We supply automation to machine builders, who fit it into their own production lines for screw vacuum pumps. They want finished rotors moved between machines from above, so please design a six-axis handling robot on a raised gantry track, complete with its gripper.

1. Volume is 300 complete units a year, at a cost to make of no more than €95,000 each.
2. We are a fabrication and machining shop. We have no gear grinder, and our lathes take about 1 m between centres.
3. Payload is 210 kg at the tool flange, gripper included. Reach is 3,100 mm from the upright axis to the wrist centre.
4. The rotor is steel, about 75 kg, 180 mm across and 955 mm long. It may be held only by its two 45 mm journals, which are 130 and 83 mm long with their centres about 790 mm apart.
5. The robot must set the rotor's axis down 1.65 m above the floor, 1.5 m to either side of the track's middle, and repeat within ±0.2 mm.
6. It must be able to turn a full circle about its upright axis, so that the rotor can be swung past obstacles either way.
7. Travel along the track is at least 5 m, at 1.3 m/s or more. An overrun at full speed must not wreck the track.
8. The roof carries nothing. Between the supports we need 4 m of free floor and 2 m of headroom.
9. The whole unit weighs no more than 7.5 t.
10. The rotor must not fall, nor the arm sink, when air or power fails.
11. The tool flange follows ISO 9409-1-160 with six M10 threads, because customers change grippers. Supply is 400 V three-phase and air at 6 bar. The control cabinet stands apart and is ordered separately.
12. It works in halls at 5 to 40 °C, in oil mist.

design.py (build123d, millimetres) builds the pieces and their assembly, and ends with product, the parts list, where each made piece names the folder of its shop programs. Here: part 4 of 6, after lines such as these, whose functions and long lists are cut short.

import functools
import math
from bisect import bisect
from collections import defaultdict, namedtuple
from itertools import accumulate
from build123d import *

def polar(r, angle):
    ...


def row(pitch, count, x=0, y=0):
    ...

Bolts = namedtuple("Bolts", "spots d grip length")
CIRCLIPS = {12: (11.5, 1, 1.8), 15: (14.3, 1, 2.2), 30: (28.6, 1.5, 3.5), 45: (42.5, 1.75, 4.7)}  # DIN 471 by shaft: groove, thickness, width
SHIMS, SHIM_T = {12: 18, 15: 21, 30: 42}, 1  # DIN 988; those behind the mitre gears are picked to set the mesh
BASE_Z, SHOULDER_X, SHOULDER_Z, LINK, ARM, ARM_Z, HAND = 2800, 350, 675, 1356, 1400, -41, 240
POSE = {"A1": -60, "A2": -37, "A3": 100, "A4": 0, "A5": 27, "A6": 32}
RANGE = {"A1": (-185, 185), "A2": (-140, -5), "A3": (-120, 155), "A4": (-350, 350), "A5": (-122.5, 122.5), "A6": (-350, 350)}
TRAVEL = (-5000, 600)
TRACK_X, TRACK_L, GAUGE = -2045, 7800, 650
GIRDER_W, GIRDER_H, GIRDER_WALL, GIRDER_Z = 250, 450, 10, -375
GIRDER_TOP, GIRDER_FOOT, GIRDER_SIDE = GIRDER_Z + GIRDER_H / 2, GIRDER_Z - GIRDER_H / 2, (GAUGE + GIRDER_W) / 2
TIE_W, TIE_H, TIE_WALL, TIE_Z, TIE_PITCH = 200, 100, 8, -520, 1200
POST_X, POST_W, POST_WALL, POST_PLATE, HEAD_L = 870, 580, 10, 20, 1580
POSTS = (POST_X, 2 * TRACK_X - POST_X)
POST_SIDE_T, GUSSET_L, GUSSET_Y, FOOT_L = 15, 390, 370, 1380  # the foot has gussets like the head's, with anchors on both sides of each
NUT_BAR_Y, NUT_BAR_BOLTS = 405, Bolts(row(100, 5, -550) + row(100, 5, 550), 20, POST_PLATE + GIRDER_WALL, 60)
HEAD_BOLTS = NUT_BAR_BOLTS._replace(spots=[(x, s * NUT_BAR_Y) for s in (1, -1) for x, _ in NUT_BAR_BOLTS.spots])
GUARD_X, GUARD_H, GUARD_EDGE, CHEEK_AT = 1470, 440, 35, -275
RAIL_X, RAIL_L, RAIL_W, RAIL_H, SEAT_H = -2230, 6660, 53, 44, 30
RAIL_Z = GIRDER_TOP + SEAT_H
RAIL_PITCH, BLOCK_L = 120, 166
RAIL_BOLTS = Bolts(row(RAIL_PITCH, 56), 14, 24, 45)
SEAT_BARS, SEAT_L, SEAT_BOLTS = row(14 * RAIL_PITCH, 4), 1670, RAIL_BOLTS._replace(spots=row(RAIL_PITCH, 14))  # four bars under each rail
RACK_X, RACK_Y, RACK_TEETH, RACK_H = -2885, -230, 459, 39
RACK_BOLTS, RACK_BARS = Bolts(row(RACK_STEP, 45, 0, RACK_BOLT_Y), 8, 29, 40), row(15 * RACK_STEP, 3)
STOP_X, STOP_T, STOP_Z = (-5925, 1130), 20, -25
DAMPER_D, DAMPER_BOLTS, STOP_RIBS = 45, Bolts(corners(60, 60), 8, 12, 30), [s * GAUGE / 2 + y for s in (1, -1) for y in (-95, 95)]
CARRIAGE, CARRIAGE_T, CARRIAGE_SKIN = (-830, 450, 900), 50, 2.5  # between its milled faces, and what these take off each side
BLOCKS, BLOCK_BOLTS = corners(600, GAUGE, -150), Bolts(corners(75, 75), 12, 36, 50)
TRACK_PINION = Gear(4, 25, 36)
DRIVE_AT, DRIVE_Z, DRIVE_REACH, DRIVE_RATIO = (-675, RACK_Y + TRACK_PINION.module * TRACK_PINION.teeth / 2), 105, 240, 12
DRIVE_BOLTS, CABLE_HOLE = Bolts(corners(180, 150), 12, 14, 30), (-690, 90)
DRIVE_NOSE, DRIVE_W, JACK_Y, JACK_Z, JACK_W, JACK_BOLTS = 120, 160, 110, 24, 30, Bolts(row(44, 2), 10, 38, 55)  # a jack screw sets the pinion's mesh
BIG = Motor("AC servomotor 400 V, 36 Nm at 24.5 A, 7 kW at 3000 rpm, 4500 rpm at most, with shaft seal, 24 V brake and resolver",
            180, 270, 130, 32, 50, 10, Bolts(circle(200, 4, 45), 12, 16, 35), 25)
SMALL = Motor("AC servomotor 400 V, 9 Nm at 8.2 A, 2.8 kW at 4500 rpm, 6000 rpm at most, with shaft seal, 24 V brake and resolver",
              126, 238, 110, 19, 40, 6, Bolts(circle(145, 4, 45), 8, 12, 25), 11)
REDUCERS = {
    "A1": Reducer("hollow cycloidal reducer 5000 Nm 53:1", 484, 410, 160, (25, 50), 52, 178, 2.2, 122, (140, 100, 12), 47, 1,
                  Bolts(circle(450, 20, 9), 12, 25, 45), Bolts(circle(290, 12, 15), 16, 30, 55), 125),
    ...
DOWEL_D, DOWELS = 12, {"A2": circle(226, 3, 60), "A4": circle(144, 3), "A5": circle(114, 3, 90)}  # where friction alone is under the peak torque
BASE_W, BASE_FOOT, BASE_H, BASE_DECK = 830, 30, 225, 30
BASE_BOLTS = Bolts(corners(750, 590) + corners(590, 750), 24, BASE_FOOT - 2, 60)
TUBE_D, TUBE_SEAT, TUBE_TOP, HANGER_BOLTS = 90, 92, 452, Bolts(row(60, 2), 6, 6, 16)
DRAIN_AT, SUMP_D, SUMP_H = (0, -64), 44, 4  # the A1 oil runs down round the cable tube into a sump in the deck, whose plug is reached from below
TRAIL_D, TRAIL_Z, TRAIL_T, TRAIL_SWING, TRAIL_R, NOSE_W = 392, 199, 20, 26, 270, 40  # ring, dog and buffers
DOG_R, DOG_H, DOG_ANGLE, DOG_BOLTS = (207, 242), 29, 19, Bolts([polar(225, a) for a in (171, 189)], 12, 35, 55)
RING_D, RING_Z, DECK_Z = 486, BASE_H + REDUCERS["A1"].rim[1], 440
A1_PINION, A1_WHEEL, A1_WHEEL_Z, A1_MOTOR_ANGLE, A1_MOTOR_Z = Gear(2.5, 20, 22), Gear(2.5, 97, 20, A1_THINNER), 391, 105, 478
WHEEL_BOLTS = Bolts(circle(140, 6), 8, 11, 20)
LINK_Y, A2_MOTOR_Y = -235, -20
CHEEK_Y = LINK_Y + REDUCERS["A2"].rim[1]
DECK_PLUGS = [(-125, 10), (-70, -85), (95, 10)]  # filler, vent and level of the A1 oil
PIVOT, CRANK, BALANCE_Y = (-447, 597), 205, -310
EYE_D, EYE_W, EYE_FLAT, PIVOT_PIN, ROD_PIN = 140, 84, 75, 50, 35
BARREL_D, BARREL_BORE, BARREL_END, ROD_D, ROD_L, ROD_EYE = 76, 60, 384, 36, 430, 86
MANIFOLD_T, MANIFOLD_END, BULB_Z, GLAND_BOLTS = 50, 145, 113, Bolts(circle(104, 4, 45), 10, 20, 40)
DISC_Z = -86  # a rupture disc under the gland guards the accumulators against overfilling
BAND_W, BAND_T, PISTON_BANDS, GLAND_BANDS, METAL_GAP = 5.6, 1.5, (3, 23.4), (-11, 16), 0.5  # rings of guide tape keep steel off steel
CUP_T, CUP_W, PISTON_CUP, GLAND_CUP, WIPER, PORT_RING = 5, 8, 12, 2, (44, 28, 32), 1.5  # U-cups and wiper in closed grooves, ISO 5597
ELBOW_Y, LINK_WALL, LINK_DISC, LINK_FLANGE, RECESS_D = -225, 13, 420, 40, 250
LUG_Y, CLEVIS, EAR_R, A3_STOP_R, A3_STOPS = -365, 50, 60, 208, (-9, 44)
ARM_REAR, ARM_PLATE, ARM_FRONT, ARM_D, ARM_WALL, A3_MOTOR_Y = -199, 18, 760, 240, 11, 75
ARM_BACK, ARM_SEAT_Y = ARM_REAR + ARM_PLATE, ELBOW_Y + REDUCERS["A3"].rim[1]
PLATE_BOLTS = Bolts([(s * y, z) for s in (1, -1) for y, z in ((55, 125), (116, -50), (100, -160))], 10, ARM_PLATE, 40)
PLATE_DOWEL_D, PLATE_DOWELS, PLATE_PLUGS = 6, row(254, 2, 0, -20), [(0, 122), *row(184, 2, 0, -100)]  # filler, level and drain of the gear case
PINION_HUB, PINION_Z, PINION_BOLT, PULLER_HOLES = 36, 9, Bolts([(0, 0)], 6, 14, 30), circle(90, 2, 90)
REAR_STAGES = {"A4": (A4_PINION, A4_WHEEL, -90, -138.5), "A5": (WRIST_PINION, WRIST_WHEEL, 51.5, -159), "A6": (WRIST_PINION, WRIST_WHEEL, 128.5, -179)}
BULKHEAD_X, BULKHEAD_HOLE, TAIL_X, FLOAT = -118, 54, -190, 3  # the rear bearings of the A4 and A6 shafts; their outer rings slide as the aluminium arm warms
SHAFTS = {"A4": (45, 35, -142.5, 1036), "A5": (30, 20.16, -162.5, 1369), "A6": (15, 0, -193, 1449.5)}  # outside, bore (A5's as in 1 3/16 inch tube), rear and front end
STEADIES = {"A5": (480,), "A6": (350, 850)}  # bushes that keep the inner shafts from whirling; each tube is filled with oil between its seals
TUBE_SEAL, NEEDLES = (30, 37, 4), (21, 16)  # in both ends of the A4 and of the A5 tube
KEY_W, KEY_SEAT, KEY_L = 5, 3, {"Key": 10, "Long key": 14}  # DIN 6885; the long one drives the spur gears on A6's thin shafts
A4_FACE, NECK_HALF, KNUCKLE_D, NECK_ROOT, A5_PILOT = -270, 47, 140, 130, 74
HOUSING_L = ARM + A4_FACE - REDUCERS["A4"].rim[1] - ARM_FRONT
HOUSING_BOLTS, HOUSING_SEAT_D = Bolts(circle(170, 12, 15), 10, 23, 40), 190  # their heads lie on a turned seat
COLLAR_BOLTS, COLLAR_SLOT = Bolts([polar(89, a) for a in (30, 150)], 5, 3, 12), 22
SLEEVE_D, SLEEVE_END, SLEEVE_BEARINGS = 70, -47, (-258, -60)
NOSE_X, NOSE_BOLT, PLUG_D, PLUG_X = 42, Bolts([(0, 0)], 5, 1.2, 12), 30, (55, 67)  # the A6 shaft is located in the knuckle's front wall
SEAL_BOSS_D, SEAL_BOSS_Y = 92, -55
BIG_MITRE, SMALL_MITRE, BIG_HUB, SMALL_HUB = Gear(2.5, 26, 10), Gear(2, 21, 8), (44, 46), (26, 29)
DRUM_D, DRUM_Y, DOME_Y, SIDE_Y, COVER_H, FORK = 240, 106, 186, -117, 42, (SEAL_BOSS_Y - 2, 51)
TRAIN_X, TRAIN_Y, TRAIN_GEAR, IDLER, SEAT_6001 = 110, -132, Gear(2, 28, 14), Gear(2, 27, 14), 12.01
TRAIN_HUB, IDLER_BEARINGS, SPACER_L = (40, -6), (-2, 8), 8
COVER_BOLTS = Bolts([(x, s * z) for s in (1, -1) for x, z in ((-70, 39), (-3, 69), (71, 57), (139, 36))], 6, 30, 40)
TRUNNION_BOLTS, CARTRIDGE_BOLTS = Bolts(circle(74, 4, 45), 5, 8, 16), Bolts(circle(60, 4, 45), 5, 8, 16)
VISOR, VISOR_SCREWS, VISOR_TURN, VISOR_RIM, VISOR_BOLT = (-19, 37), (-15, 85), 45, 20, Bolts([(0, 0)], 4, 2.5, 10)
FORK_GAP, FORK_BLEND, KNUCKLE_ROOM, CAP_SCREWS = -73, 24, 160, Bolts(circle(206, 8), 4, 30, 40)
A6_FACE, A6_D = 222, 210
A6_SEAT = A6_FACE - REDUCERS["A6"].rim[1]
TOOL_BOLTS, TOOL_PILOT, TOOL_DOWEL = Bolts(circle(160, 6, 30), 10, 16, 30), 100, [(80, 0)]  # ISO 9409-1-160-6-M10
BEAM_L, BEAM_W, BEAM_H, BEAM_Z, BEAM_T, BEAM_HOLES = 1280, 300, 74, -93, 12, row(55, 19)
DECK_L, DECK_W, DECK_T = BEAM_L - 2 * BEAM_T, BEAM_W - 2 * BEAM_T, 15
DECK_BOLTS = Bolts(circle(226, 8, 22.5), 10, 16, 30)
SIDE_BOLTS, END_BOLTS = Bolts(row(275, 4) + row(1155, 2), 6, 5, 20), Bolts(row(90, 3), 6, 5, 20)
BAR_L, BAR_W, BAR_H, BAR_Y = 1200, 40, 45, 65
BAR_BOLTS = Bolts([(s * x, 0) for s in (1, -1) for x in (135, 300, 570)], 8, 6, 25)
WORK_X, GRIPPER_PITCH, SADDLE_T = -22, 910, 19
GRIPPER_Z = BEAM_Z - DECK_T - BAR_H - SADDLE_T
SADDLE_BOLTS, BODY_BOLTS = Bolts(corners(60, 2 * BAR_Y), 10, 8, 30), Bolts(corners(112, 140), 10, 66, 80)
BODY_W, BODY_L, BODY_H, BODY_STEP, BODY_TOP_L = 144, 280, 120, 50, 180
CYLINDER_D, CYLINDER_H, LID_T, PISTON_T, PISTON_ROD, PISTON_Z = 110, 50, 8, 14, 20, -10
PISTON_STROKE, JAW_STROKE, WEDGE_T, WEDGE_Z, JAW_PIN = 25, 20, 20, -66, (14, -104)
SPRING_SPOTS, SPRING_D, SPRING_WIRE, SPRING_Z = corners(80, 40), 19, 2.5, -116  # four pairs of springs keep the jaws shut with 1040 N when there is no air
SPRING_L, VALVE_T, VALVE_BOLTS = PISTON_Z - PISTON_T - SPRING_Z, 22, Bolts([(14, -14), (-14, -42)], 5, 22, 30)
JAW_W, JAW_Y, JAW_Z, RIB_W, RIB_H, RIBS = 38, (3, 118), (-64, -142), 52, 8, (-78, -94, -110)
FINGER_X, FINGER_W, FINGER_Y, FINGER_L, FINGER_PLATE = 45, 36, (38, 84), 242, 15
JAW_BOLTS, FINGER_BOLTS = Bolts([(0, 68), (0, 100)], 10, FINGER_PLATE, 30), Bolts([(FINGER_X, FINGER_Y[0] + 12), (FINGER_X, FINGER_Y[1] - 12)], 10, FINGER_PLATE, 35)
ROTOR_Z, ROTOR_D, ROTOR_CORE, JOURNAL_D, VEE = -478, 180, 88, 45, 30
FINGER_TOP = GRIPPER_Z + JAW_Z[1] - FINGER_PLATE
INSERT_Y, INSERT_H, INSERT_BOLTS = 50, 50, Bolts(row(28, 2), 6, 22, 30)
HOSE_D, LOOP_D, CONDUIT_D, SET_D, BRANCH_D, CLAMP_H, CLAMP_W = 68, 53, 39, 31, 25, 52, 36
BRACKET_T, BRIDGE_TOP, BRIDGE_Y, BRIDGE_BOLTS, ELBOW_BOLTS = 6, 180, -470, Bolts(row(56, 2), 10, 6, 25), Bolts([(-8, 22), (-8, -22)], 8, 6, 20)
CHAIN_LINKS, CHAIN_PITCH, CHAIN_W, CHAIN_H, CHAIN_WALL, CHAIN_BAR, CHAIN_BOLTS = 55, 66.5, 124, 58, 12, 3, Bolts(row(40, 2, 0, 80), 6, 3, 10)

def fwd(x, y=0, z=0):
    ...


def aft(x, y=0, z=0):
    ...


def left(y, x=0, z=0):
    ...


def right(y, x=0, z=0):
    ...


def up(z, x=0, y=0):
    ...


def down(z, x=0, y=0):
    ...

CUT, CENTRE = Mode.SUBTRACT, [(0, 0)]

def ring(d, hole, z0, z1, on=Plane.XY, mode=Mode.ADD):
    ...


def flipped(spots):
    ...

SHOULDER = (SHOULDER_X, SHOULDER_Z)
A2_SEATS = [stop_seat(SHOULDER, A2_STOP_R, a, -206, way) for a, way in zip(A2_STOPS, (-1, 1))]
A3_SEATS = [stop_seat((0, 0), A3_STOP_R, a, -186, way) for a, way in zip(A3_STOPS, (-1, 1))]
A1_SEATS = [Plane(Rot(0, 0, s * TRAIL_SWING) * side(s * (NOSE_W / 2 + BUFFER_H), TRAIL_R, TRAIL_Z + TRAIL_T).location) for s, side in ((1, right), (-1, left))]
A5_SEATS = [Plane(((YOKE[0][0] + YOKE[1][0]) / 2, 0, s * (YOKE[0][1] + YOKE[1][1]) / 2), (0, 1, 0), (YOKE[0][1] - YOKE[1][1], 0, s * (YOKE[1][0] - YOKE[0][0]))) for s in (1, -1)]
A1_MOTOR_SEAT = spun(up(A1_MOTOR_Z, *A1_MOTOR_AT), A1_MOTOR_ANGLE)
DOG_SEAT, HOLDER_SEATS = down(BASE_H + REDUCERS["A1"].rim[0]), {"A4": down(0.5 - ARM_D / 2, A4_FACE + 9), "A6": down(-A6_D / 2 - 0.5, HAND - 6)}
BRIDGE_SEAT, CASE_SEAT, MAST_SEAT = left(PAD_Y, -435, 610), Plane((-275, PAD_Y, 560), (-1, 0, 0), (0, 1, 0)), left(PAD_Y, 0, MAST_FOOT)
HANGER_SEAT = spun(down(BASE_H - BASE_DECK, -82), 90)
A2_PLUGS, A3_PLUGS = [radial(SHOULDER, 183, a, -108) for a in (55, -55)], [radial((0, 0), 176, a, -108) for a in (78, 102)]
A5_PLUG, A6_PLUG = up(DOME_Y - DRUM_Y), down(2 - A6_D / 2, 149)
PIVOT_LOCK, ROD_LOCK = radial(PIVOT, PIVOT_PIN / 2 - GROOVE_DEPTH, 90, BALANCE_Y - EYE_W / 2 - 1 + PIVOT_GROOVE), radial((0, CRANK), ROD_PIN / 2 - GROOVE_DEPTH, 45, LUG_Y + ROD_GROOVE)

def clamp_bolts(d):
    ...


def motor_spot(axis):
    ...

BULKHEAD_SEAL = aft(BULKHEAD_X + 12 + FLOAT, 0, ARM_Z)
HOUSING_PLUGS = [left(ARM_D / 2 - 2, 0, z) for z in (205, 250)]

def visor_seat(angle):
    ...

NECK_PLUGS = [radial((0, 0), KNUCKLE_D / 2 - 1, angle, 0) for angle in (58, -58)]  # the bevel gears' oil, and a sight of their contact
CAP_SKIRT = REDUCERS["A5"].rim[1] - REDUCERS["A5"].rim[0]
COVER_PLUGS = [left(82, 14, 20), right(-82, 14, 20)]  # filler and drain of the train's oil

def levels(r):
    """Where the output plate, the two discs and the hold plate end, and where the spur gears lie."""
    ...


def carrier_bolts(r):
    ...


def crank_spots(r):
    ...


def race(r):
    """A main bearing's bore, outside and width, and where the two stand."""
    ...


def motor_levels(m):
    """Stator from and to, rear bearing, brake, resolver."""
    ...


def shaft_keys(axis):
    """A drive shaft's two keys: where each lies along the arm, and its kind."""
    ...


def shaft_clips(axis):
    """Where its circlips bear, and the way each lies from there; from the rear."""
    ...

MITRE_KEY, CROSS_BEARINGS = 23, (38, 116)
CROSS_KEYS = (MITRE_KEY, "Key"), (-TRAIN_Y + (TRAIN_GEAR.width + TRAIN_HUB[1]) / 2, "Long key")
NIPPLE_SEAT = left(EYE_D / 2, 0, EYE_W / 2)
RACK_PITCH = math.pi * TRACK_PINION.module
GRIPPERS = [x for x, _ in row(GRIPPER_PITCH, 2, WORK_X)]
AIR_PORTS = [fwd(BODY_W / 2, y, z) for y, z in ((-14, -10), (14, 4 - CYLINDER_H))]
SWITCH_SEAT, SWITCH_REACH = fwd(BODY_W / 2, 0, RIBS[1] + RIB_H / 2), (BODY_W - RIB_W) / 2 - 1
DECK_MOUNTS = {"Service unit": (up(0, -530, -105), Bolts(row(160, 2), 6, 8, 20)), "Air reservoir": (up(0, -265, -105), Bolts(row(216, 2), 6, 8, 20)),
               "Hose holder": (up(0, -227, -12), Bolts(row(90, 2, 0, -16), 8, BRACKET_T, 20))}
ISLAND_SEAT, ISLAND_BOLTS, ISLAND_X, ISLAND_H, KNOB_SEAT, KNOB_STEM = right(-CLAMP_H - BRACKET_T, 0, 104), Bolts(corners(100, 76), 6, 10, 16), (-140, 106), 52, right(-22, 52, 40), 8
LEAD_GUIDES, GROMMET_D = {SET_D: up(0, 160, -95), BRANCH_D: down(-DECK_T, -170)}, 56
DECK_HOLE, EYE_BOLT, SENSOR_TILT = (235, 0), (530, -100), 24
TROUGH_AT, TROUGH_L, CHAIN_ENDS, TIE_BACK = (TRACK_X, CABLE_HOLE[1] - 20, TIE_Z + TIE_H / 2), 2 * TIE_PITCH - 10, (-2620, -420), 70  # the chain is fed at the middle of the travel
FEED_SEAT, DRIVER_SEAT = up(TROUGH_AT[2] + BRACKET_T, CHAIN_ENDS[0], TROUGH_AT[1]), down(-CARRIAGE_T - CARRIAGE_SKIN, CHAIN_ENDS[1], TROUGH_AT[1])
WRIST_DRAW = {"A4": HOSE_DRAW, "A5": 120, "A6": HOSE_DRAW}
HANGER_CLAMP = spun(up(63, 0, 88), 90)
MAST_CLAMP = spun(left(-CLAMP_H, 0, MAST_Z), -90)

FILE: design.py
TRACK = Pos(0, 0, BASE_Z)
F1 = TRACK * Rot(0, 0, POSE["A1"])
F2 = F1 * Pos(SHOULDER_X, 0, SHOULDER_Z) * Rot(0, POSE["A2"], 0)
F3 = F2 * Pos(LINK, 0, 0) * Rot(0, POSE["A3"], 0)
F4 = F3 * Pos(ARM, 0, ARM_Z) * Rot(POSE["A4"], 0, 0)
F5 = F4 * Rot(0, POSE["A5"], 0)
F6 = F5 * Pos(HAND, 0, 0) * Rot(POSE["A6"], 0, 0)
TOOL = F6 * aft(0).location
FLIP = Rot(180, 0, 0)

places, bodies, screw_sizes = defaultdict(list), defaultdict(list), {}
order, joins, joints, couples, loops, followers, stops, springs, drives, grippers, motors = [], [], [], [], [], [], [], [], [], [], {}


def at(frame, on, angle=0):
    return frame * on.location * Rot(0, 0, angle)


def spot(place, x=0, y=0, z=0):
    return list((place * Pos(x, y, z)).position)


def way(place, x=0, y=0, z=1):
    return list(((place * Pos(x, y, z)).position - place.position).normalized())


def move(place, x=0, y=0, z=0):
    return list((place * Pos(x, y, z)).position - place.position)


def copy(kind, body, place):
    places[kind].append(place)
    bodies[body].append(f"{kind}-{len(places[kind])}")
    return bodies[body][-1]


def put(steps, names, place, travel):
    """The copies come along the z of place; from below, if travel is negative."""
    steps.append({"put": names, "from": way(place, z=travel), "travel": abs(travel)} if travel else {"put": names})


def fit(steps, kind, body, place, travel=0, along=None, **joined):
    name = copy(kind, body, place)
    put(steps, [name], along or place, travel)
    joins.extend([name, other, how] for how, others in joined.items() for other in ([others] if isinstance(others, str) else others))
    return name


def mount(steps, name, group, place, travel):
    steps.append({"group": name, "steps": group})
    put(steps, ["@" + name], place, travel)


def screw(steps, body, bolts, *faces, singly=False):
    """Screws are 10.9, at the reducers 12.9, and go in with thread locker; faces that shut in oil get flange sealant."""
    kind = f"Screw M{bolts.d}x{bolts.length}"
    screw_sizes[kind] = bolts.d, bolts.length
    names = [copy(kind, body, face * Pos(x, y, bolts.grip)) for face in faces for x, y in bolts.spots]
    for lot in [[name] for name in names] if singly else [names]:
        put(steps, lot, faces[0], bolts.length + 2)


def key(steps, body, shaft, d, z, kind="Key", out=0):
    name = copy(kind, body, shaft * Pos(d / 2 - KEY_SEAT, 0, z))
    steps.append({"put": [name], "path": [move(shaft, 4), move(shaft, z=out)]} if out else {"put": [name], "from": way(shaft, 1, 0, 0), "travel": 10})


def circlip(steps, body, shaft, place, d, z, way, travel):
    """Opened with pliers, it passes over the shaft to its groove."""
    fit(steps, f"Circlip {d}", body, place * Pos(0, 0, z - CIRCLIPS[d][1] * (way < 0)) * Rot(0, 0, 180), travel, clamp=shaft)


def dowels(steps, body, hosts, face, spots, d=DOWEL_D):
    names = [copy(f"Dowel {d}", body, face * Pos(x, y, -d)) for x, y in spots]
    put(steps, names, face, 2 * d)
    joins.extend([name, host, "press"] for name in names for host in hosts)


def hinge(name, on, moves, place, **more):
    joints.append({"name": name, "type": "hinge", "on": on, "moves": moves, "at": spot(place), "axis": way(place), **more})


def couple(follows, drive, ratio, between, **more):
    couples.append({"follows": follows, "drive": drive, "ratio": ratio, "between": between, **more})


def bearing_of(place, target):
    p = (place.inverse() * Pos(target)).position
    return math.degrees(math.atan2(p.Y, p.X))


def meshed(place, gear, mate, mate_gear, bevel=False):
    """place, turned about its z until its gear meshes with the mate."""
    touch = place.position + Vector(way(place)) + Vector(way(mate)) if bevel else (place.position + mate.position) / 2
    runs = [Vector(way(p)).cross(touch - p.position) for p in (place, mate)]
    phase = math.copysign(1, runs[0].dot(runs[1])) * bearing_of(mate, touch) * mate_gear.teeth + 180
    return place * Rot(0, 0, bearing_of(place, touch) - phase / gear.teeth)


def motor(axis, m, body, place, rotor_place=None):
    size, turning = "Large motor" if m is BIG else "Wrist motor", f"{axis} rotor"
    z = motor_levels(m)
    names = [copy(f"{size} housing", body, place), copy(f"{size} stator", body, place), copy(f"{size} rotor", turning, rotor_place or place),
             *(copy(f"{size} bearing", body, place * Pos(0, 0, h)) for h in (4, z[2])), copy(f"{size} brake", body, place), copy(f"{size} resolver", body, place * Pos(0, 0, z[4]))]
    hinge(turning, body, turning, place)
    motors[axis] = m, place, names
    return names


def reducer(axis, carrier_body, carrier, case_body, case, sense, input_body, input_place=None):
    """sense: how the case turns about the reducer's z, seen from the carrier, when the axis turns forward."""
    r, name = REDUCERS[axis], f"{axis} reducer"
    z, crank_angle = levels(r), r.pins * bearing_of(carrier, spot(case, 100))
    names = [copy(f"{name} case", case_body, case), copy(f"{name} carrier", carrier_body, carrier), copy(f"{name} input gear", input_body, input_place or case),
             copy(f"{name} seal", case_body, case * Pos(0, 0, 5)), *(copy(f"{name} bearing", case_body, case * Pos(0, 0, h)) for h in race(r)[3])]
    on_carrier = axis == "A5"
    if not input_body.endswith("rotor"):
        hinge(input_body, carrier_body if on_carrier else case_body, input_body, case)
    ratio = r.stage * r.pins + (not on_carrier)
    couple(input_body, axis, -sense * ratio, [names[2], names[not on_carrier]], unit=True)
    for k, (x, y) in enumerate(crank_spots(r), 1):
        names.append(copy(f"{name} crank", f"{axis} crank {k}", carrier * Pos(x, y) * Rot(0, 0, crank_angle)))
        hinge(f"{axis} crank {k}", carrier_body, f"{axis} crank {k}", carrier * Pos(x, y))
        couple(f"{axis} crank {k}", input_body, -r.pins / ratio, [names[-1], names[2]], unit=True)
    for k, side in ((1, 1), (2, -1)):  # each disc rides on all three cranks, and is hinged to the first
        place = carrier * Pos(*polar(side * r.throw, crank_angle), z[k - 1])
        names.append(copy(f"{name} disc {'AB'[k - 1]}", f"{axis} disc {k}", place))
        hinge(f"{axis} disc {k}", f"{axis} crank 1", f"{axis} disc {k}", place * Pos(*crank_spots(r)[0]), range=sorted(-sense * r.pins * (v - POSE[axis]) for v in RANGE[axis]))
        couple(f"{axis} disc {k}", f"{axis} crank 1", -1, [names[-1], f"{name} crank-1"], unit=True)
    return names


def main_axis(name, on, moves, place):
    drawn = {"after": {"hose draw": WRIST_DRAW[name]}} if name in WRIST_DRAW else {}  # on the way to its ends a wrist axis pulls the hose out of its guide
    hinge(name, on, moves, place, range=[v - POSE[name] for v in RANGE[name]], **drawn)


def build_post(x):
    steps, top = [], at(TRACK, up(GIRDER_FOOT - POST_PLATE, x))
    foot = fit(steps, "Post foot", "gantry", Pos(x, 0, 0))
    sides = [fit(steps, "Post side", "gantry", at(top * Rot(0, 0, a), fwd(POST_W / 2 - POST_WALL - POST_SIDE_T)), 50, weld=foot) for a in (0, 180)]
    faces = [fit(steps, "Post face", "gantry", at(top * Rot(0, 0, a), right(POST_WALL - GIRDER_SIDE)), 50, weld=[foot, *sides]) for a in (0, 180)]
    head = fit(steps, "Post head", "gantry", top, 50, weld=sides + faces)
    for a, side in zip((0, 180), sides):
        for plate, end in ((head, top), (foot, Pos(x, 0, POST_PLATE) * FLIP)):
            for y in (-GUSSET_Y, GUSSET_Y):
                fit(steps, "Gusset", "gantry", at(end * Rot(0, 0, a), right(y, POST_W / 2 - POST_WALL)), -50, end, weld=[plate, side])
    mount(order, f"post on {foot}", steps, top, 50 * bool(order))
    return top


def build_gantry():
    beam, tops = [], [build_post(x) for x in POSTS]
    near, far = (TRACK * Pos(TRACK_X, 0, GIRDER_Z) * Rot(0, 0, angle) * Pos(TRACK_L / 4, 0) for angle in (0, 180))
    front = [fit(beam, "Front girder", "gantry", near * Pos(0, -GAUGE / 2))]
    front.append(fit(beam, "Rear girder", "gantry", far * Pos(0, GAUGE / 2), 50, aft(0).location, weld=front))
    ties = [fit(beam, "Cross tie", "gantry", TRACK * Pos(x, 0, TIE_Z) * Rot(0, 0, 90), 450, weld=front[x < TRACK_X]) for x, _ in row(TIE_PITCH, 7, TRACK_X)]
    rear = [fit(beam, "Rear girder", "gantry", near * Pos(0, GAUGE / 2), 50, left(0).location, weld=ties[3:])]
    rear.append(fit(beam, "Front girder", "gantry", far * Pos(0, -GAUGE / 2), 50, left(0).location, weld=rear + ties[:4]))
    rails = [TRACK * Pos(RAIL_X, s * GAUGE / 2, RAIL_Z) for s in (-1, 1)]
    rack = TRACK * Pos(RACK_X, RACK_Y, RAIL_Z)
    for rail, girder in zip(rails, (front, rear)):
        for x, _ in SEAT_BARS:
            fit(beam, "Rail seat", "gantry", rail * Pos(x, 0, -SEAT_H), 50, weld=girder[RAIL_X + x < TRACK_X])
    for k in (0, 2):
        fit(beam, "Cable trough", "gantry", TRACK * Pos(TROUGH_AT) * Pos(k * TIE_PITCH, 0), 400, weld=ties[k + 2:k + 5])
    for x, _ in RACK_BARS:
        fit(beam, "Rack seat", "gantry", rack * Pos(x, 0, -SEAT_H), 50, weld=front[RACK_X + x < TRACK_X])
    for kind, x in zip(("Stop plate", "Stop wall"), STOP_X):
        girders = [front[x < TRACK_X], rear[x < TRACK_X]]
        stop = fit(beam, kind, "gantry", at(TRACK, fwd(x, 0, GIRDER_TOP)), 50, TRACK, weld=girders)
        for y in STOP_RIBS:
            fit(beam, "Stop rib", "gantry", at(TRACK, right(y, x + STOP_T, GIRDER_TOP)), 50, TRACK, weld=[stop, girders[y > 0]])
    fit(beam, "Stop cheek", "gantry", at(TRACK, right(CHEEK_AT, STOP_X[1] + STOP_T, GIRDER_TOP)), 50, TRACK, weld=[stop, girders[0]])
    mount(order, "beam", beam, TRACK, 50)
    for x, top, travel in zip(POSTS, tops, (1800, -1800)):
        for s in (1, -1):
            fit(order, "Nut bar", "gantry", at(TRACK, up(GIRDER_FOOT + GIRDER_WALL, x, s * NUT_BAR_Y)), travel, fwd(0).location)
        screw(order, "gantry", HEAD_BOLTS, at(top, down(HEAD_BOLTS.grip)), singly=True)
    for rail, s in zip(rails, (-1, 1)):
        put(order, [copy("Rail", "gantry", rail), *(copy("Guide block", "carriage", TRACK * Pos(x, y, RAIL_Z)) for x, y in BLOCKS if y * s > 0)], TRACK, 50)
    covered_spots = [p for p in RAIL_BOLTS.spots if any(abs(RAIL_X + p[0] - x) < BLOCK_L / 2 + 15 for x, _ in BLOCKS)]
    screw(order, "gantry", RAIL_BOLTS._replace(spots=[p for p in RAIL_BOLTS.spots if p not in covered_spots]), *rails)
    screw(order, "gantry", RAIL_BOLTS._replace(spots=covered_spots), *rails)
    order[-1]["aside"] = {name: [2 * RAIL_PITCH, 0, 0] for name in bodies["carriage"]}
    fit(order, "Rack", "gantry", rack, 50)
    screw(order, "gantry", RACK_BOLTS, rack)
    for y in (-GAUGE / 2, GAUGE / 2):
        for seat in (fwd(STOP_X[0] + STOP_T, y, STOP_Z), aft(STOP_X[1], y, STOP_Z)):
            fit(order, "Track buffer", "gantry", at(TRACK, seat), 140)
            screw(order, "gantry", DAMPER_BOLTS, at(TRACK, seat))
    joints.append({"name": "track", "type": "slide", "on": "gantry", "moves": "carriage", "at": spot(rails[0]), "axis": [1, 0, 0], "range": TRAVEL})


def build_carriage():
    ends = {body: [at(TRACK, seat, angle) for angle in (0, 180)] for body, seat in (("gantry", FEED_SEAT), ("carriage", DRIVER_SEAT))}
    put(order, [copy("Energy chain", "carriage", at(TRACK, FEED_SEAT)), *(copy("Chain bracket", body, side) for body in ends for side in ends[body])], TRACK, 450)
    screw(order, "gantry", CHAIN_BOLTS, *ends["gantry"])
    fit(order, "Carriage", "carriage", TRACK, 200)
    screw(order, "carriage", CHAIN_BOLTS, *ends["carriage"])
    order[-1] = {"put": order[-1]["put"], "path": [move(TRACK, z=-16), move(TRACK, x=950), move(TRACK, z=200)]}
    screw(order, "carriage", BLOCK_BOLTS, *(TRACK * Pos(x, y, -CARRIAGE_T) for x, y in BLOCKS))
    box = TRACK * Pos(*DRIVE_AT)
    face = at(box, right(-DRIVE_REACH, 0, DRIVE_Z))
    output = box * Rot(0, 0, -90 + ((RACK_X - DRIVE_AT[0]) / RACK_PITCH + 0.5) % 1 * 360 / TRACK_PINION.teeth)
    drive = [{"put": [copy("Track gearbox", "carriage", box), copy("Gearbox input", "track rotor", face), copy("Gearbox output", "track pinion", output)]}]
    fit(drive, "Track pinion", "track pinion", output * Pos(0, 0, RAIL_Z + 2), -50, press="Gearbox output-1")
    mount(order, "track drive", drive, TRACK, 150)
    bolt_on("Jack block", "carriage", box * Pos(0, JACK_Y), JACK_BOLTS)
    jack, side = [], at(box, left(DRIVE_W / 2, 0, JACK_Z))
    screw(jack, "carriage", Bolts(CENTRE, 12, 55, 55), side)
    fit(jack, "Jack nut", "carriage", at(box, left(JACK_Y + JACK_W / 2, 0, JACK_Z)), -55)
    mount(order, "jack screw", jack, side, 50)
    screw(order, "carriage", DRIVE_BOLTS, box)
    put(order, motor("track", BIG, "carriage", face), face, 70)
    screw(order, "carriage", BIG.bolts, face)
    hinge("track pinion", "carriage", "track pinion", box)
    couple("track pinion", "track", -360 / (RACK_PITCH * TRACK_PINION.teeth), ["Track pinion-1", "Rack-1"])
    couple("track rotor", "track pinion", DRIVE_RATIO, ["Gearbox input-1", "Gearbox output-1"], unit=True)


def build_a1():
    main_axis("A1", "carriage", "column", TRACK)
    gearing, stand, base, trailing = [], [], [], []
    put(gearing, reducer("A1", "carriage", at(TRACK, up(BASE_H)), "column", at(F1, up(BASE_H)), 1, "A1 centre gear"), F1, 0)
    wheel = at(F1, up(A1_WHEEL_Z))
    fit(gearing, "A1 wheel", "A1 centre gear", wheel, 20)
    screw(gearing, "A1 centre gear", WHEEL_BOLTS, wheel)
    fit(stand, "Rotating column", "column", F1)
    mount(stand, "A1 gearing", gearing, F1, -160)
    case = REDUCERS["A1"].case
    screw(stand, "column", case._replace(spots=[p for p in case.spots if p not in DOG_BOLTS.spots]), at(F1, down(RING_Z)))
    dog = fit(stand, "Stop dog", "column", at(F1, DOG_SEAT), 40)
    screw(stand, "column", DOG_BOLTS, at(F1, down(RING_Z)))
    fit(base, "Base", "carriage", TRACK)
    fit(base, "Taper plug M16", "carriage", at(TRACK, down(BASE_H - BASE_DECK, *DRAIN_AT)), 20)
    buffers = [fit(base, "Buffer", "carriage", at(TRACK, seat), 20) for seat in A1_SEATS]
    nose = fit(trailing, "Stop nose", "trailing stop", at(TRACK, right(0)), 30, TRACK, weld=fit(trailing, "Trailing ring", "trailing stop", TRACK))
    for angle in range(45, 360, 90):
        fit(trailing, "Ring keeper", "trailing stop", TRACK * Rot(0, 0, angle) * Pos(TRAIL_D / 2 + 5, 0, TRAIL_Z + TRAIL_T), 20, weld="Trailing ring-1")
    mount(base, "trailing stop", trailing, TRACK, 60)
    hinge("trailing stop", "carriage", "trailing stop", at(TRACK, up(TRAIL_Z)), range=[-TRAIL_SWING, TRAIL_SWING])
    followers.append({"joint": "trailing stop", "between": [nose, dog], "pushed": True})
    stops.extend({"joint": "trailing stop", "at": s * TRAIL_SWING, "between": [nose, buffer]} for s, buffer in zip((1, -1), buffers))
    mount(stand, "base", base, TRACK, -100)
    screw(stand, "carriage", REDUCERS["A1"].carrier, at(TRACK, down(BASE_H)))
    fit(stand, "Cable tube", "carriage", TRACK, -460, press="Base-1")
    bolt_on("Cable hanger", "carriage", at(TRACK, HANGER_SEAT), HANGER_BOLTS, stand)
    clamp("base", SET_D, "carriage", at(at(TRACK, HANGER_SEAT), HANGER_CLAMP), stand)
    for x, y in DECK_PLUGS:
        fit(stand, "Taper plug M16", "column", F1 * Pos(x, y, DECK_Z), 20)
    for seat in A2_PLUGS:
        fit(stand, "Taper plug M16", "column", at(F1, seat), 20)
    fit(stand, "Tube seal", "column", at(F1, down(DECK_Z)), -60, press="Rotating column-1")
    fit(stand, "Cable mast", "column", F1, 30, at(F1, MAST_SEAT))
    screw(stand, "column", BRIDGE_BOLTS, at(F1, MAST_SEAT))
    clamp("column", SET_D, "column", at(F1, MAST_CLAMP), stand)
    mount(order, "base and column", stand, TRACK, 50)
    screw(order, "carriage", BASE_BOLTS, TRACK, singly=True)
    seat = at(F1, A1_MOTOR_SEAT, 0)
    pinion = meshed(seat * FLIP, A1_PINION, wheel, A1_WHEEL)
    drive = [{"put": motor("A1", BIG, "column", seat, pinion * FLIP)}]
    fit(drive, "A1 pinion", "A1 rotor", pinion, 60, press=motors["A1"][2][2])
    mount(order, "A1 motor", drive, seat, 100)
    screw(order, "column", BIG.bolts, seat)
    couple("A1 rotor", "A1 centre gear", -A1_WHEEL.teeth / A1_PINION.teeth, ["A1 pinion-1", "A1 wheel-1"])


def coaxial_motor(axis, body, seat, angle):
    put(order, motor(axis, BIG, body, seat * Rot(0, 0, angle), seat), seat, 70)
    screw(order, body, BIG.bolts, seat)


def build_a2():
    r, face, link = REDUCERS["A2"], at(F2, left(LINK_Y)), []
    main_axis("A2", "column", "link arm", face)
    for seat in A2_SEATS:
        fit(order, "Buffer", "column", at(F1, seat), 20)
    fit(link, "Link arm", "link arm", F2)
    dowels(link, "link arm", ["Link arm-1", "A2 reducer carrier-1"], face, DOWELS["A2"])
    put(link, reducer("A2", "link arm", face, "column", at(F1, left(LINK_Y, *SHOULDER)), -1, "A2 rotor"), face, 70)
    screw(link, "link arm", carrier_bolts(r), face)
    mount(order, "link arm", link, face, -230)
    screw(order, "column", r.case, at(F1, left(CHEEK_Y, *SHOULDER)))
    coaxial_motor("A2", "column", at(F1, left(A2_MOTOR_Y, *SHOULDER)), 180)


def build_a3():
    r, face, arm = REDUCERS["A3"], at(F2, left(ELBOW_Y, LINK)), []
    main_axis("A3", "link arm", "arm", face)
    fit(arm, "Arm", "arm", F3)
    fit(arm, "A3 input seal", "arm", at(F3, right(-88)), 130, press="Arm-1")
    fit(arm, "Bulkhead seal", "arm", at(F3, BULKHEAD_SEAL.offset(-7)), 100, press="Arm-1")
    for seat in A3_PLUGS:
        fit(arm, "Taper plug M10", "arm", at(F3, seat), 20)
    put(arm, reducer("A3", "link arm", face, "arm", at(F3, left(ELBOW_Y)), 1, "A3 rotor"), face, -300)
    screw(arm, "arm", r.case, at(F3, right(ARM_SEAT_Y)))
    for seat in A3_SEATS:
        fit(arm, "Buffer", "arm", at(F3, seat), 20)
    mount(order, "arm", arm, face, 80)
    screw(order, "link arm", r.carrier, face * FLIP)
    coaxial_motor("A3", "arm", at(F3, left(A3_MOTOR_Y)), 0)


def arm_axis(x=0):
    return at(F3, fwd(x, 0, ARM_Z))


def shaft_clip(steps, axis, k, travel):
    circlip(steps, f"{axis} shaft", f"{axis} drive shaft-1", arm_axis(), SHAFTS[axis][0], *shaft_clips(axis)[k], travel)


def build_a4():
    r, front = REDUCERS["A4"], at(F3, fwd(ARM_FRONT, 0, ARM_Z))
    face, apex = at(F4, fwd(A4_FACE)), at(F4, aft(0))
    main_axis("A4", "arm", "neck", face)
    housing = []
    fit(housing, "Wrist housing", "arm", front)
    fit(housing, "A4 input seal", "arm", front * Pos(0, 0, -5), -20, press="Wrist housing-1")
    mount(order, "wrist housing", housing, front, 20)
    screw(order, "arm", HOUSING_BOLTS, front)
    for seat in HOUSING_PLUGS:
        fit(order, "Oil plug", "arm", at(front, seat), 20)
    outer, middle, inner, neck = [], [], [], []
    fit(outer, "A4 drive shaft", "A4 shaft", arm_axis(), press="A4 reducer input gear-1")
    fit(outer, "A5 steady", "A4 shaft", arm_axis(*STEADIES["A5"]), 600, glue="A4 drive shaft-1")
    for x, side in zip(SHAFTS["A4"][2:], (up, down)):
        fit(outer, "Inner shaft seal", "A4 shaft", at(arm_axis(), side(x)), -20, press="A4 drive shaft-1")
    key(outer, "A4 shaft", arm_axis(), SHAFTS["A4"][0], *shaft_keys("A4")[1])
    put(outer, reducer("A4", "neck", face * FLIP, "arm", at(F3, aft(ARM + A4_FACE, 0, ARM_Z)), 1, "A4 shaft"), face, 40)
    mount(order, "A4 gearing", outer, face, 1260)
    screw(order, "arm", r.case, front * Pos(0, 0, HOUSING_L))
    sleeve = fit(inner, "Pinion sleeve", "neck", face)
    fit(middle, "A5 drive shaft", "A5 shaft", arm_axis())
    shaft_clip(middle, "A5", 3, 40)
    mount(inner, "A5 shaft", middle, face, -260)
    for x, travel in zip(SLEEVE_BEARINGS[::-1], (40, -1330)):
        ball_bearing(inner, "6006", at(F4, fwd(x)), travel, "neck", sleeve, "A5 shaft", "A5 drive shaft-1")
    shaft_clip(inner, "A5", 2, -1330)
    fit(inner, "Sleeve seal", "neck", face * Pos(0, 0, 1), -1330, press=sleeve)
    for x, travel in zip(STEADIES["A6"], (-560, 560)):
        fit(inner, "A6 steady", "A5 shaft", arm_axis(x), travel, glue="A5 drive shaft-1")
    for x, travel in ((SHAFTS["A5"][2], -20), (SHAFTS["A5"][3] - NEEDLES[1], 20)):
        fit(inner, "Needle bearing", "A5 shaft", arm_axis(x), travel, press="A5 drive shaft-1")
    fit(inner, "Shim 30", "A5 shaft", at(F4, fwd(SLEEVE_END)), 30)
    core = []
    fit(core, "A6 drive shaft", "A6 shaft", arm_axis())
    shaft_clip(core, "A6", 2, 90)
    for steps, axis, gear in ((inner, "A5", "Large mitre gear"), (core, "A6", "Small mitre gear")):  # pressed on the bench, against the shaft
        key(steps, f"{axis} shaft", arm_axis(), SHAFTS[axis][0], *shaft_keys(axis)[1])
        fit(steps, gear, f"{axis} shaft", apex, -90, press=f"{axis} drive shaft-1")
        hinge(f"{axis} shaft", "neck", f"{axis} shaft", apex)
    fit(core, "Shim 12", "A6 shaft", at(F4, fwd(NOSE_X - SHIM_T)), 20)
    mount(inner, "A6 shaft", core, face, 1600)
    fit(neck, "Neck", "neck", F4, press=sleeve)
    dowels(neck, "neck", ["Neck-1", "A4 reducer carrier-1"], at(F4, aft(A4_FACE)), DOWELS["A4"])
    mount(neck, "bevel pinions", inner, face, -330)
    ball_bearing(neck, "6001", at(F4, fwd(NOSE_X)), 40, "neck", None, "A6 shaft", "A6 drive shaft-1")
    fit(neck, "End washer", "A6 shaft", at(F4, fwd(NOSE_X + 8)), 30)
    screw(neck, "A6 shaft", NOSE_BOLT, at(F4, fwd(NOSE_X + 8)))
    fit(neck, "Bearing plug", "neck", at(F4, fwd(0)), 30)
    for seat in NECK_PLUGS:
        fit(neck, "Taper plug M16", "neck", at(F4, seat), 20)
    fit(neck, "Visor", "neck", F4 * Rot(0, VISOR_TURN, 0), 40)
    for angle in VISOR_SCREWS:
        screw(neck, "neck", VISOR_BOLT, at(F4, visor_seat(angle)))
    mount(order, "neck", neck, face, 1340)
    screw(order, "neck", r.carrier, face, singly=True)
    for angle in (0, 180):
        half = face * Rot(0, 0, angle)
        order.append({"put": [copy("Neck collar", "neck", half)], "path": [move(half, z=8), move(half, y=110)]})
        screw(order, "neck", COLLAR_BOLTS, half * Pos(0, 0, 20))


BEARINGS = {"6001": (12, 28, 8), "6002": (15, 32, 9), "6006": (30, 55, 13), "61909": (45, 68, 12), "61811": (55, 72, 9)}


def make_bearing_ring(name, outer):
    """The outer ring carries the balls and the two seals, which lie under the rings' faces."""
    bore, outside, width = BEARINGS[name]
    split_d = bore + 0.32 * (outside - bore)
    with BuildPart() as part:
        if outer:
            ring(outside, outside + bore - split_d, 0, width)
            ring(outside - 1, split_d + 0.1, 0.4, width - 0.4)
            ring(outside - 1, split_d - 1.5, 0.3 * width, 0.7 * width)
        else:
            ring(split_d, bore, 0, width)
            ring(outside, split_d - 1.6, 0.3 * width - 0.05, 0.7 * width + 0.05, mode=CUT)
    return part.part


def ball_bearing(steps, name, place, travel, outer_body, housing, inner_body, shaft):
    """Without a housing, its outer ring is a sliding fit."""
    rings = [copy(f"Bearing {name} outer", outer_body, place), copy(f"Bearing {name} inner", inner_body, place)]
    put(steps, rings, place, travel)
    joins.extend([copy_name, seat, "press"] for copy_name, seat in zip(rings, (housing, shaft)) if seat)

def build_wrist_motors():
    """The inner shafts are carried round by the axes before them; the controller adds these turns at the A5 and A6 motors."""
    rear = at(F3, aft(ARM_REAR))
    for axis, (_, _, _, x) in REAR_STAGES.items():  # bearings and wheels are warmed, and slide on
        body, shaft = f"{axis} shaft", f"{axis} drive shaft-1"
        shaft_clip(order, axis, 1, -100)
        if axis == "A4":
            ball_bearing(order, "61909", arm_axis(BULKHEAD_X), -100, "arm", None, body, shaft)
        key(order, body, arm_axis(), SHAFTS[axis][0], *shaft_keys(axis)[0], -80)
        fit(order, f"{axis} wheel", body, arm_axis(x), -80, press=shaft)
        if axis == "A6":
            ball_bearing(order, "6002", arm_axis(TAIL_X), -30, "arm", None, body, shaft)
        shaft_clip(order, axis, 0, -80)
    dowels(order, "arm", ["Arm-1"], at(F3, aft(ARM_BACK)), flipped(PLATE_DOWELS)[:1], PLATE_DOWEL_D)
    fit(order, "Diamond pin", "arm", at(F3, aft(ARM_BACK)) * Pos(*flipped(PLATE_DOWELS)[1], -PLATE_DOWEL_D), 2 * PLATE_DOWEL_D, press="Arm-1")
    fit(order, "Motor plate", "arm", at(F3, fwd(ARM_REAR)), -30)
    for y, z in flipped(PLATE_PLUGS):
        fit(order, "Taper plug M16", "arm", rear * Pos(y, z), 20)
    screw(order, "arm", PLATE_BOLTS._replace(spots=flipped(PLATE_BOLTS.spots)), at(F3, aft(ARM_BACK)))
    for axis, (gear, wheel, _, x) in REAR_STAGES.items():
        seat = at(F3, aft(ARM_REAR, *motor_spot(axis)))
        pinion = meshed(seat * FLIP, gear, arm_axis(x), wheel)
        drive = [{"put": motor(axis, SMALL, "arm", seat * Rot(0, 0, {"A4": -90, "A5": -90, "A6": 90}[axis]), pinion * FLIP)}]
        fit(drive, f"{axis} pinion", f"{axis} rotor", pinion, 50, press=motors[axis][2][2])
        screw(drive, f"{axis} rotor", PINION_BOLT, pinion * Pos(0, 0, SMALL.reach))
        mount(order, f"{axis} motor", drive, seat, 90)
        if axis == "A4":  # its pinion passes under the other two wheels
            order[-1] = {"put": order[-1]["put"], "path": [move(seat, z=4.5), move(F3, z=-12), move(seat, z=90)]}
        screw(order, "arm", SMALL.bolts, seat)
        couple(f"{axis} rotor", f"{axis} shaft", -wheel.teeth / gear.teeth, [f"{axis} pinion-1", f"{axis} wheel-1"])  # without the added turns


def cross_shaft(body, kind, place, bolts, mate):
    """A cross shaft in its cartridge; gives its place, and its bevel gear's name."""
    steps, shaft_place = [], mate(place)
    cartridge = fit(steps, kind, "swing frame", place)
    shaft = fit(steps, "Cross shaft", body, shaft_place, 130)
    for z, travel in zip(CROSS_BEARINGS, (-40, 40)):
        ball_bearing(steps, "6002", place * Pos(0, 0, z), travel, "swing frame", cartridge, body, shaft)
    fit(steps, "Gear spacer", body, shaft_place * Pos(0, 0, CROSS_BEARINGS[0] - SPACER_L), -30)
    for z, travel in ((SMALL_HUB[1], -30), (CROSS_BEARINGS[1] + 9, 30)):
        fit(steps, "Shim 15", body, shaft_place * Pos(0, 0, z), travel)
    for seat in CROSS_KEYS:
        key(steps, body, shaft_place, 15, *seat)
    bevel = fit(steps, "Small mitre gear", body, shaft_place, -30, press=shaft)
    mount(order, body, steps, place, 120)
    screw(order, "swing frame", bolts, place * Pos(0, 0, -SIDE_Y))
    fit(order, "Train gear", body, shaft_place * Pos(0, 0, -TRAIN_Y), 30, press=shaft)  # warmed, it slides on
    circlip(order, body, shaft, shaft_place, 15, -TRAIN_Y + TRAIN_GEAR.width, 1, 20)
    hinge(body, "swing frame", body, place)
    return shaft_place, bevel


def build_a5_a6():
    a5, a6, apex = REDUCERS["A5"], REDUCERS["A6"], at(F4, aft(0))
    face, nose = at(F4, left(NECK_HALF)), at(F6, fwd(A6_FACE - HAND))
    main_axis("A5", "neck", "swing frame", at(F4, left(0)))
    main_axis("A6", "swing frame", "tool", nose)
    ball_bearing(order, "61811", at(F4, right(9 - NECK_HALF)), 20, "neck", "Neck-1", "swing frame", "Trunnion-1")
    fit(order, "Trunnion seal", "neck", at(F4, left(SEAL_BOSS_Y)), -20, press="Neck-1")
    frame = []
    fit(frame, "Swing frame", "swing frame", F5)
    for seat in A5_SEATS:
        fit(frame, "Wrist buffer", "swing frame", at(F5, seat), 15)
    mount(order, "swing frame", frame, nose, 260)
    dowels(order, "neck", ["Neck-1", "A5 reducer carrier-1"], face, DOWELS["A5"])
    order[-1]["travel"] = 100
    wheel = meshed(at(F4, left(0)), BIG_MITRE, apex, BIG_MITRE, True)
    gearing = [{"put": reducer("A5", "neck", face, "swing frame", at(F5, left(NECK_HALF)), 1, "A5 input", wheel * Pos(0, 0, NECK_HALF))}]
    fit(gearing, "Shim 30", "A5 input", wheel * Pos(0, 0, BIG_HUB[1]), -30)
    key(gearing, "A5 input", wheel, 30, NECK_HALF - 10)
    bevel = fit(gearing, "Large mitre gear", "A5 input", wheel, -30, press="A5 reducer input gear-1")
    couple("A5 shaft", "A5 input", -1, ["Large mitre gear-1", bevel])
    mount(order, "A5 gearing", gearing, face, 100)
    screw(order, "neck", carrier_bolts(a5), face)
    screw(order, "swing frame", a5.case, at(F5, left(DRUM_Y)))
    fit(order, "Drum cap", "swing frame", at(F5, left(DRUM_Y)), 50)
    screw(order, "swing frame", CAP_SCREWS, at(F5, left(DRUM_Y + CAP_SKIRT)))
    for seat in (at(at(F5, left(DRUM_Y)), A5_PLUG), at(F5, A6_PLUG)):
        fit(order, "Taper plug M10", "swing frame", seat, 20)

    first, bevel = cross_shaft("first cross shaft", "Trunnion", at(F5, right(0)), TRUNNION_BOLTS, lambda p: meshed(p, SMALL_MITRE, apex, SMALL_MITRE, True))
    couple("A6 shaft", "first cross shaft", -1, ["Small mitre gear-1", bevel])  # A5's tilt rolls this pair too
    idler = meshed(at(F5, right(TRAIN_Y, TRAIN_X / 2)), IDLER, first, TRAIN_GEAR)
    second, bevel = cross_shaft("second cross shaft", "Cartridge", at(F5, right(0, TRAIN_X)), CARTRIDGE_BOLTS, lambda p: meshed(p, TRAIN_GEAR, idler, IDLER))
    pin = fit(order, "Idler pin", "swing frame", at(F5, right(SIDE_Y, TRAIN_X / 2)), 60, press="Swing frame-1")
    steps = []
    fit(steps, "Idler", "idler", idler)
    for z, travel in zip(IDLER_BEARINGS, (-20, 20)):
        ball_bearing(steps, "6001", idler * Pos(0, 0, z), travel, "idler", "Idler-1", "swing frame", pin)
    mount(order, "idler", steps, idler, 30)
    circlip(order, "swing frame", pin, idler, 12, IDLER_BEARINGS[1] + 8, 1, 20)
    hinge("idler", "swing frame", "idler", idler)
    couple("first cross shaft", "idler", -IDLER.teeth / TRAIN_GEAR.teeth, ["Train gear-1", "Idler-1"])
    couple("idler", "second cross shaft", -TRAIN_GEAR.teeth / IDLER.teeth, ["Idler-1", "Train gear-2"])
    fit(order, "Gear cover", "swing frame", at(F5, right(SIDE_Y)), 50)
    screw(order, "swing frame", COVER_BOLTS, at(F5, right(SIDE_Y)))
    for seat in COVER_PLUGS:
        fit(order, "Taper plug M10", "swing frame", at(at(F5, right(SIDE_Y)), seat), 20)

    wheel = meshed(at(F5, fwd(TRAIN_X)), SMALL_MITRE, second, SMALL_MITRE, True)
    gearing = [{"put": reducer("A6", "tool", nose * FLIP, "swing frame", at(F5, aft(A6_FACE)), 1, "A6 input", wheel * Pos(0, 0, A6_FACE - TRAIN_X) * FLIP)}]
    fit(gearing, "Shim 15", "A6 input", wheel * Pos(0, 0, SMALL_HUB[1]), -30)
    key(gearing, "A6 input", wheel, 15, MITRE_KEY)
    couple("second cross shaft", "A6 input", 1, [bevel, fit(gearing, "Small mitre gear", "A6 input", wheel, -30, press="A6 reducer input gear-1")])
    mount(order, "A6 gearing", gearing, nose, 90)
    screw(order, "swing frame", a6.case, at(F5, fwd(A6_SEAT)))
    fit(order, "Tool flange", "tool", nose, 30)
    screw(order, "tool", a6.carrier, nose)


def build_counterbalance():
    pivot, pin = at(F1, right(BALANCE_Y, *PIVOT)), at(F2, right(BALANCE_Y, 0, CRANK))
    span = pin.position - pivot.position
    line = Plane(pivot.position, way(F1, 0, 1, 0), span).location
    ahead, piston = line * Pos(0, 0, BARREL_END), line * Pos(0, 0, span.length - ROD_EYE - ROD_L)
    steps, rod, gland = [], [], []
    side_face = at(line, Plane((-EYE_W / 2, 0, 0), (0, 0, 1), (1, 0, 0)))
    eye = fit(steps, "Cylinder eye", "cylinder", side_face)
    barrel = fit(steps, "Barrel", "cylinder", line, 30, weld=eye)
    fit(steps, "Manifold", "cylinder", ahead * Pos(0, 0, -MANIFOLD_T), 70, weld=barrel)
    fit(steps, "Pivot bush", "cylinder", side_face, 100, press=eye)
    fit(steps, "Grease nipple", "cylinder", at(side_face, NIPPLE_SEAT), 20)
    fit(rod, "Piston rod", "piston rod", piston)
    fit(rod, "Piston cup", "piston rod", piston * Pos(0, 0, PISTON_CUP), -30, press="Piston rod-1")  # stretched onto the floor of its groove
    rod.extend({"put": [copy("Piston guide ring", "piston rod", piston * Pos(0, 0, z))], "in_place": "wound"} for z in PISTON_BANDS)
    mount(steps, "piston rod", rod, line, 200)
    fit(gland, "Gland", "cylinder", ahead)
    fit(gland, "Cylinder seal", "cylinder", ahead * Pos(0, 0, -7), -20)
    fit(gland, "Rod seal", "cylinder", at(ahead, down(GLAND_CUP + CUP_W)), 30, press="Gland-1")
    fit(gland, "Wiper", "cylinder", ahead * Pos(0, 0, WIPER[1]), 20)
    gland.extend({"put": [copy("Rod guide ring", "cylinder", ahead * Pos(0, 0, z))], "in_place": "wound"} for z in GLAND_BANDS)
    mount(steps, "gland", gland, line, 400)
    screw(steps, "cylinder", GLAND_BOLTS, ahead)
    fit(steps, "Rod eye", "piston rod", line * Pos(0, 0, span.length), 50)
    for s, side in ((1, left), (-1, right)):
        for kind, thread, seat in (("Accumulator", 20, down(-MANIFOLD_T, 0, s * BULB_Z)), ("Pressure gauge" if s > 0 else "Fill coupling", 16, side(s * (BULB_Z + 32), 0, -22))):
            fit(steps, f"Port ring {thread}", "cylinder", at(ahead, seat), 10)
            fit(steps, kind, "cylinder", at(ahead, seat.offset(PORT_RING)), 20)
    fit(steps, "Port ring 16", "cylinder", ahead * Pos(0, DISC_Z), 10)
    fit(steps, "Rupture disc", "cylinder", ahead * Pos(0, DISC_Z, PORT_RING), 20)
    order.extend([{"group": "counterbalance", "steps": steps}, {"put": ["@counterbalance"], "from": way(line, 0, 1, -0.3), "travel": 400}])
    fit(order, "Pivot pin", "column", pivot * Pos(0, 0, EYE_W / 2 + 1), 170)
    fit(order, "Rod pin", "link arm", at(F2, right(LUG_Y, 0, CRANK)), 170)
    for body, seat in (("column", at(F1, PIVOT_LOCK)), ("link arm", at(F2, ROD_LOCK))):
        fit(order, "Set screw M8x12", body, seat * Pos(0, 0, 12), 50)
    hinge("balancer swing", "column", "cylinder", pivot)
    joints.append({"name": "balancer stroke", "type": "slide", "on": "cylinder", "moves": "piston rod", "at": spot(piston), "axis": way(line)})
    loops.append({"between": ["piston rod", "link arm"], "at": spot(pin), "axis": way(pin)})


def build_gripper(name, place):
    steps, slide, piston, lid, wedge = [], [], [], [], f"{name} piston"
    fit(order, "Saddle", "tool", place, -30)
    screw(order, "tool", SADDLE_BOLTS, at(place, down(SADDLE_T)))
    body = fit(steps, "Gripper body", "tool", place)
    fit(slide, "Wedge", wedge, at(place, fwd(-WEDGE_T / 2)))
    # At 0 the jaws are shut on the journal; empty, the piston goes 2 mm further, to the lid
    joints.append({"name": name, "type": "slide", "on": "tool", "moves": wedge, "at": spot(place), "axis": way(place, z=-1), "range": [0, PISTON_STROKE]})
    jaws = {1: f"{name} jaw 1", -1: f"{name} jaw 2"}
    for s, jaw in jaws.items():
        side = place * Rot(0, 0, 90 - 90 * s)
        held = fit(slide, "Jaw", jaw, side, 60, at(side, left(0)))
        fit(slide, "Jaw pin", jaw, at(side, fwd(-18, *JAW_PIN)), 50, press=held)
        joints.append({"name": jaw, "type": "slide", "on": "tool", "moves": jaw, "at": spot(side, 0, *JAW_PIN), "axis": way(side, 0, 1, 0)})
        loops.append({"between": [wedge, jaw], "type": "slot", "at": spot(side, 0, *JAW_PIN), "axis": way(side, 1, 0, 0), "along": way(side, 0, JAW_STROKE, PISTON_STROKE)})
    mount(steps, f"{name} jaws", slide, at(place, left(0)), BODY_L)
    fit(steps, "Gripper rod seal", "tool", place * Pos(0, 0, -CYLINDER_H - 5), 60, press=body)
    for x, y in SPRING_SPOTS:
        seat = place * Pos(x, y, SPRING_Z)
        for kind in ("Grip spring", "Inner grip spring"):
            springs.append({"copy": fit(steps, kind, "tool", seat, 120), "from": ["tool", spot(seat)], "to": [wedge, spot(seat, z=SPRING_L)]})
    driven = fit(piston, "Gripper piston", wedge, place)
    fit(piston, "Piston seal", wedge, place * Pos(0, 0, PISTON_Z - 6), 20)
    mount(steps, wedge, piston, place, 80)
    fit(steps, "Sealing washer", wedge, place * Pos(0, 0, WEDGE_Z + 45), 30)
    screw(steps, wedge, Bolts(CENTRE, 8, 46, 60), place * Pos(0, 0, WEDGE_Z))
    fit(lid, "Cylinder lid", "tool", place)
    fit(lid, "Lid seal", "tool", place * Pos(0, 0, -4), 20)
    mount(steps, f"{name} lid", lid, place, 20)
    fit(steps, "Grip valve", "tool", place, 20, at(place, fwd(0)))
    screw(steps, "tool", VALVE_BOLTS, at(place, fwd(BODY_W / 2)))
    for port in AIR_PORTS:
        fit(steps, "Air fitting", "tool", at(place, port.offset(VALVE_T)), 20)
    fit(steps, "Jaw switch", "tool", at(place, SWITCH_SEAT), 50)
    fit(steps, "Switch nut", "tool", at(place, SWITCH_SEAT), 30)
    mount(order, name, steps, place, -30)
    screw(order, "tool", BODY_BOLTS, place * FLIP)
    drives.append({"joint": name, "by": [body, driven], "rated": 5400, "peak": 5700, "speed": 75})  # 110 mm piston at 6 bar: 2 kN at each jaw
    return place, jaws


def build_finger(place, jaw, s):
    steps, top = [], FINGER_TOP - GRIPPER_Z
    finger = at(place * Pos(FINGER_X, 0, top) * Rot(0, 0, 90 - 90 * s), fwd(0))
    mirror_y = lambda bolts, k: bolts._replace(spots=[(x, k * y) for x, y in bolts.spots])
    fit(steps, "Finger", jaw, finger)
    vee = finger * Pos(0, ROTOR_Z - FINGER_TOP)
    fit(steps, "Vee insert", jaw, vee, 60)
    screw(steps, jaw, INSERT_BOLTS, at(vee, fwd(INSERT_Y)))
    fit(steps, "Finger plate", jaw, place * Pos(0, 0, top + FINGER_PLATE / 2) * Rot(90 - 90 * s, 0, 0), 20, place)
    screw(steps, jaw, mirror_y(FINGER_BOLTS, s), place * Pos(0, 0, top))
    mount(order, f"{jaw} finger", steps, at(place, left(0)), 150 * s)
    screw(order, jaw, mirror_y(JAW_BOLTS, -s), at(place, down(JAW_Z[1])))


def build_tool():
    fit(order, "Flange dowel", "tool", TOOL * Pos(*TOOL_DOWEL[0], -12), -30, press="Tool flange-1")
    fit(order, "Tool adapter", "tool", TOOL, -30)
    screw(order, "tool", TOOL_BOLTS, TOOL * FLIP)
    beam, deck = [], TOOL * Pos(0, 0, BEAM_Z)
    fit(beam, "Beam deck", "tool", deck)
    fit(beam, "Grommet", "tool", deck * Pos(*DECK_HOLE), 30)
    bolt_on("Branch clamp", "tool", at(deck, LEAD_GUIDES[BRANCH_D]), clamp_bolts(BRANCH_D), beam)
    for s in (1, -1):
        bar = deck * Pos(0, s * BAR_Y, -DECK_T)
        fit(beam, "Beam bar", "tool", bar, -30)
        screw(beam, "tool", BAR_BOLTS, bar)
    for angle in (0, 180):
        for kind, edge, bolts in (("Beam end", fwd(DECK_L / 2, 0, -DECK_T / 2), END_BOLTS), ("Beam side", right(-DECK_W / 2, 0, -DECK_T / 2), SIDE_BOLTS)):
            fit(beam, kind, "tool", at(deck * Rot(0, 0, angle), edge), 30)
            screw(beam, "tool", bolts, at(deck * Rot(0, 0, angle), edge))
    mount(order, "tool beam", beam, TOOL, -30)
    screw(order, "tool", DECK_BOLTS, deck, singly=True)
    for kind, (seat, bolts) in DECK_MOUNTS.items():
        bolt_on(kind, "tool", at(deck, seat), bolts)
    fit(order, "Shut-off knob", "tool", at(SERVICE, KNOB_SEAT), 12, press="Service unit-1")
    bolt_on("Valve island", "tool", ISLAND, ISLAND_BOLTS)
    bolt_on("Cable clamp", "tool", at(deck, LEAD_GUIDES[SET_D]), clamp_bolts(SET_D))
    grippers.extend(build_gripper(name, TOOL * Pos(x, 0, GRIPPER_Z) * Rot(0, 0, angle)) for name, x, angle in zip(("left gripper", "right gripper"), GRIPPERS, (0, 180)))
    for place, jaws in grippers:
        for side, jaw in jaws.items():
            build_finger(place, jaw, side)


def load_workpiece():
    fit(order, "Pump rotor", "tool", at(TOOL, fwd(0, 0, ROTOR_Z), 125), -250, TOOL)
    order[-1]["aside"] = {name: move(place, y=side * JAW_STROKE) for place, jaws in grippers for side, jaw in jaws.items() for name in bodies[jaw]} | {
        name: move(TOOL, z=-PISTON_STROKE) for side in ("left", "right") for name in bodies[f"{side} gripper piston"]}
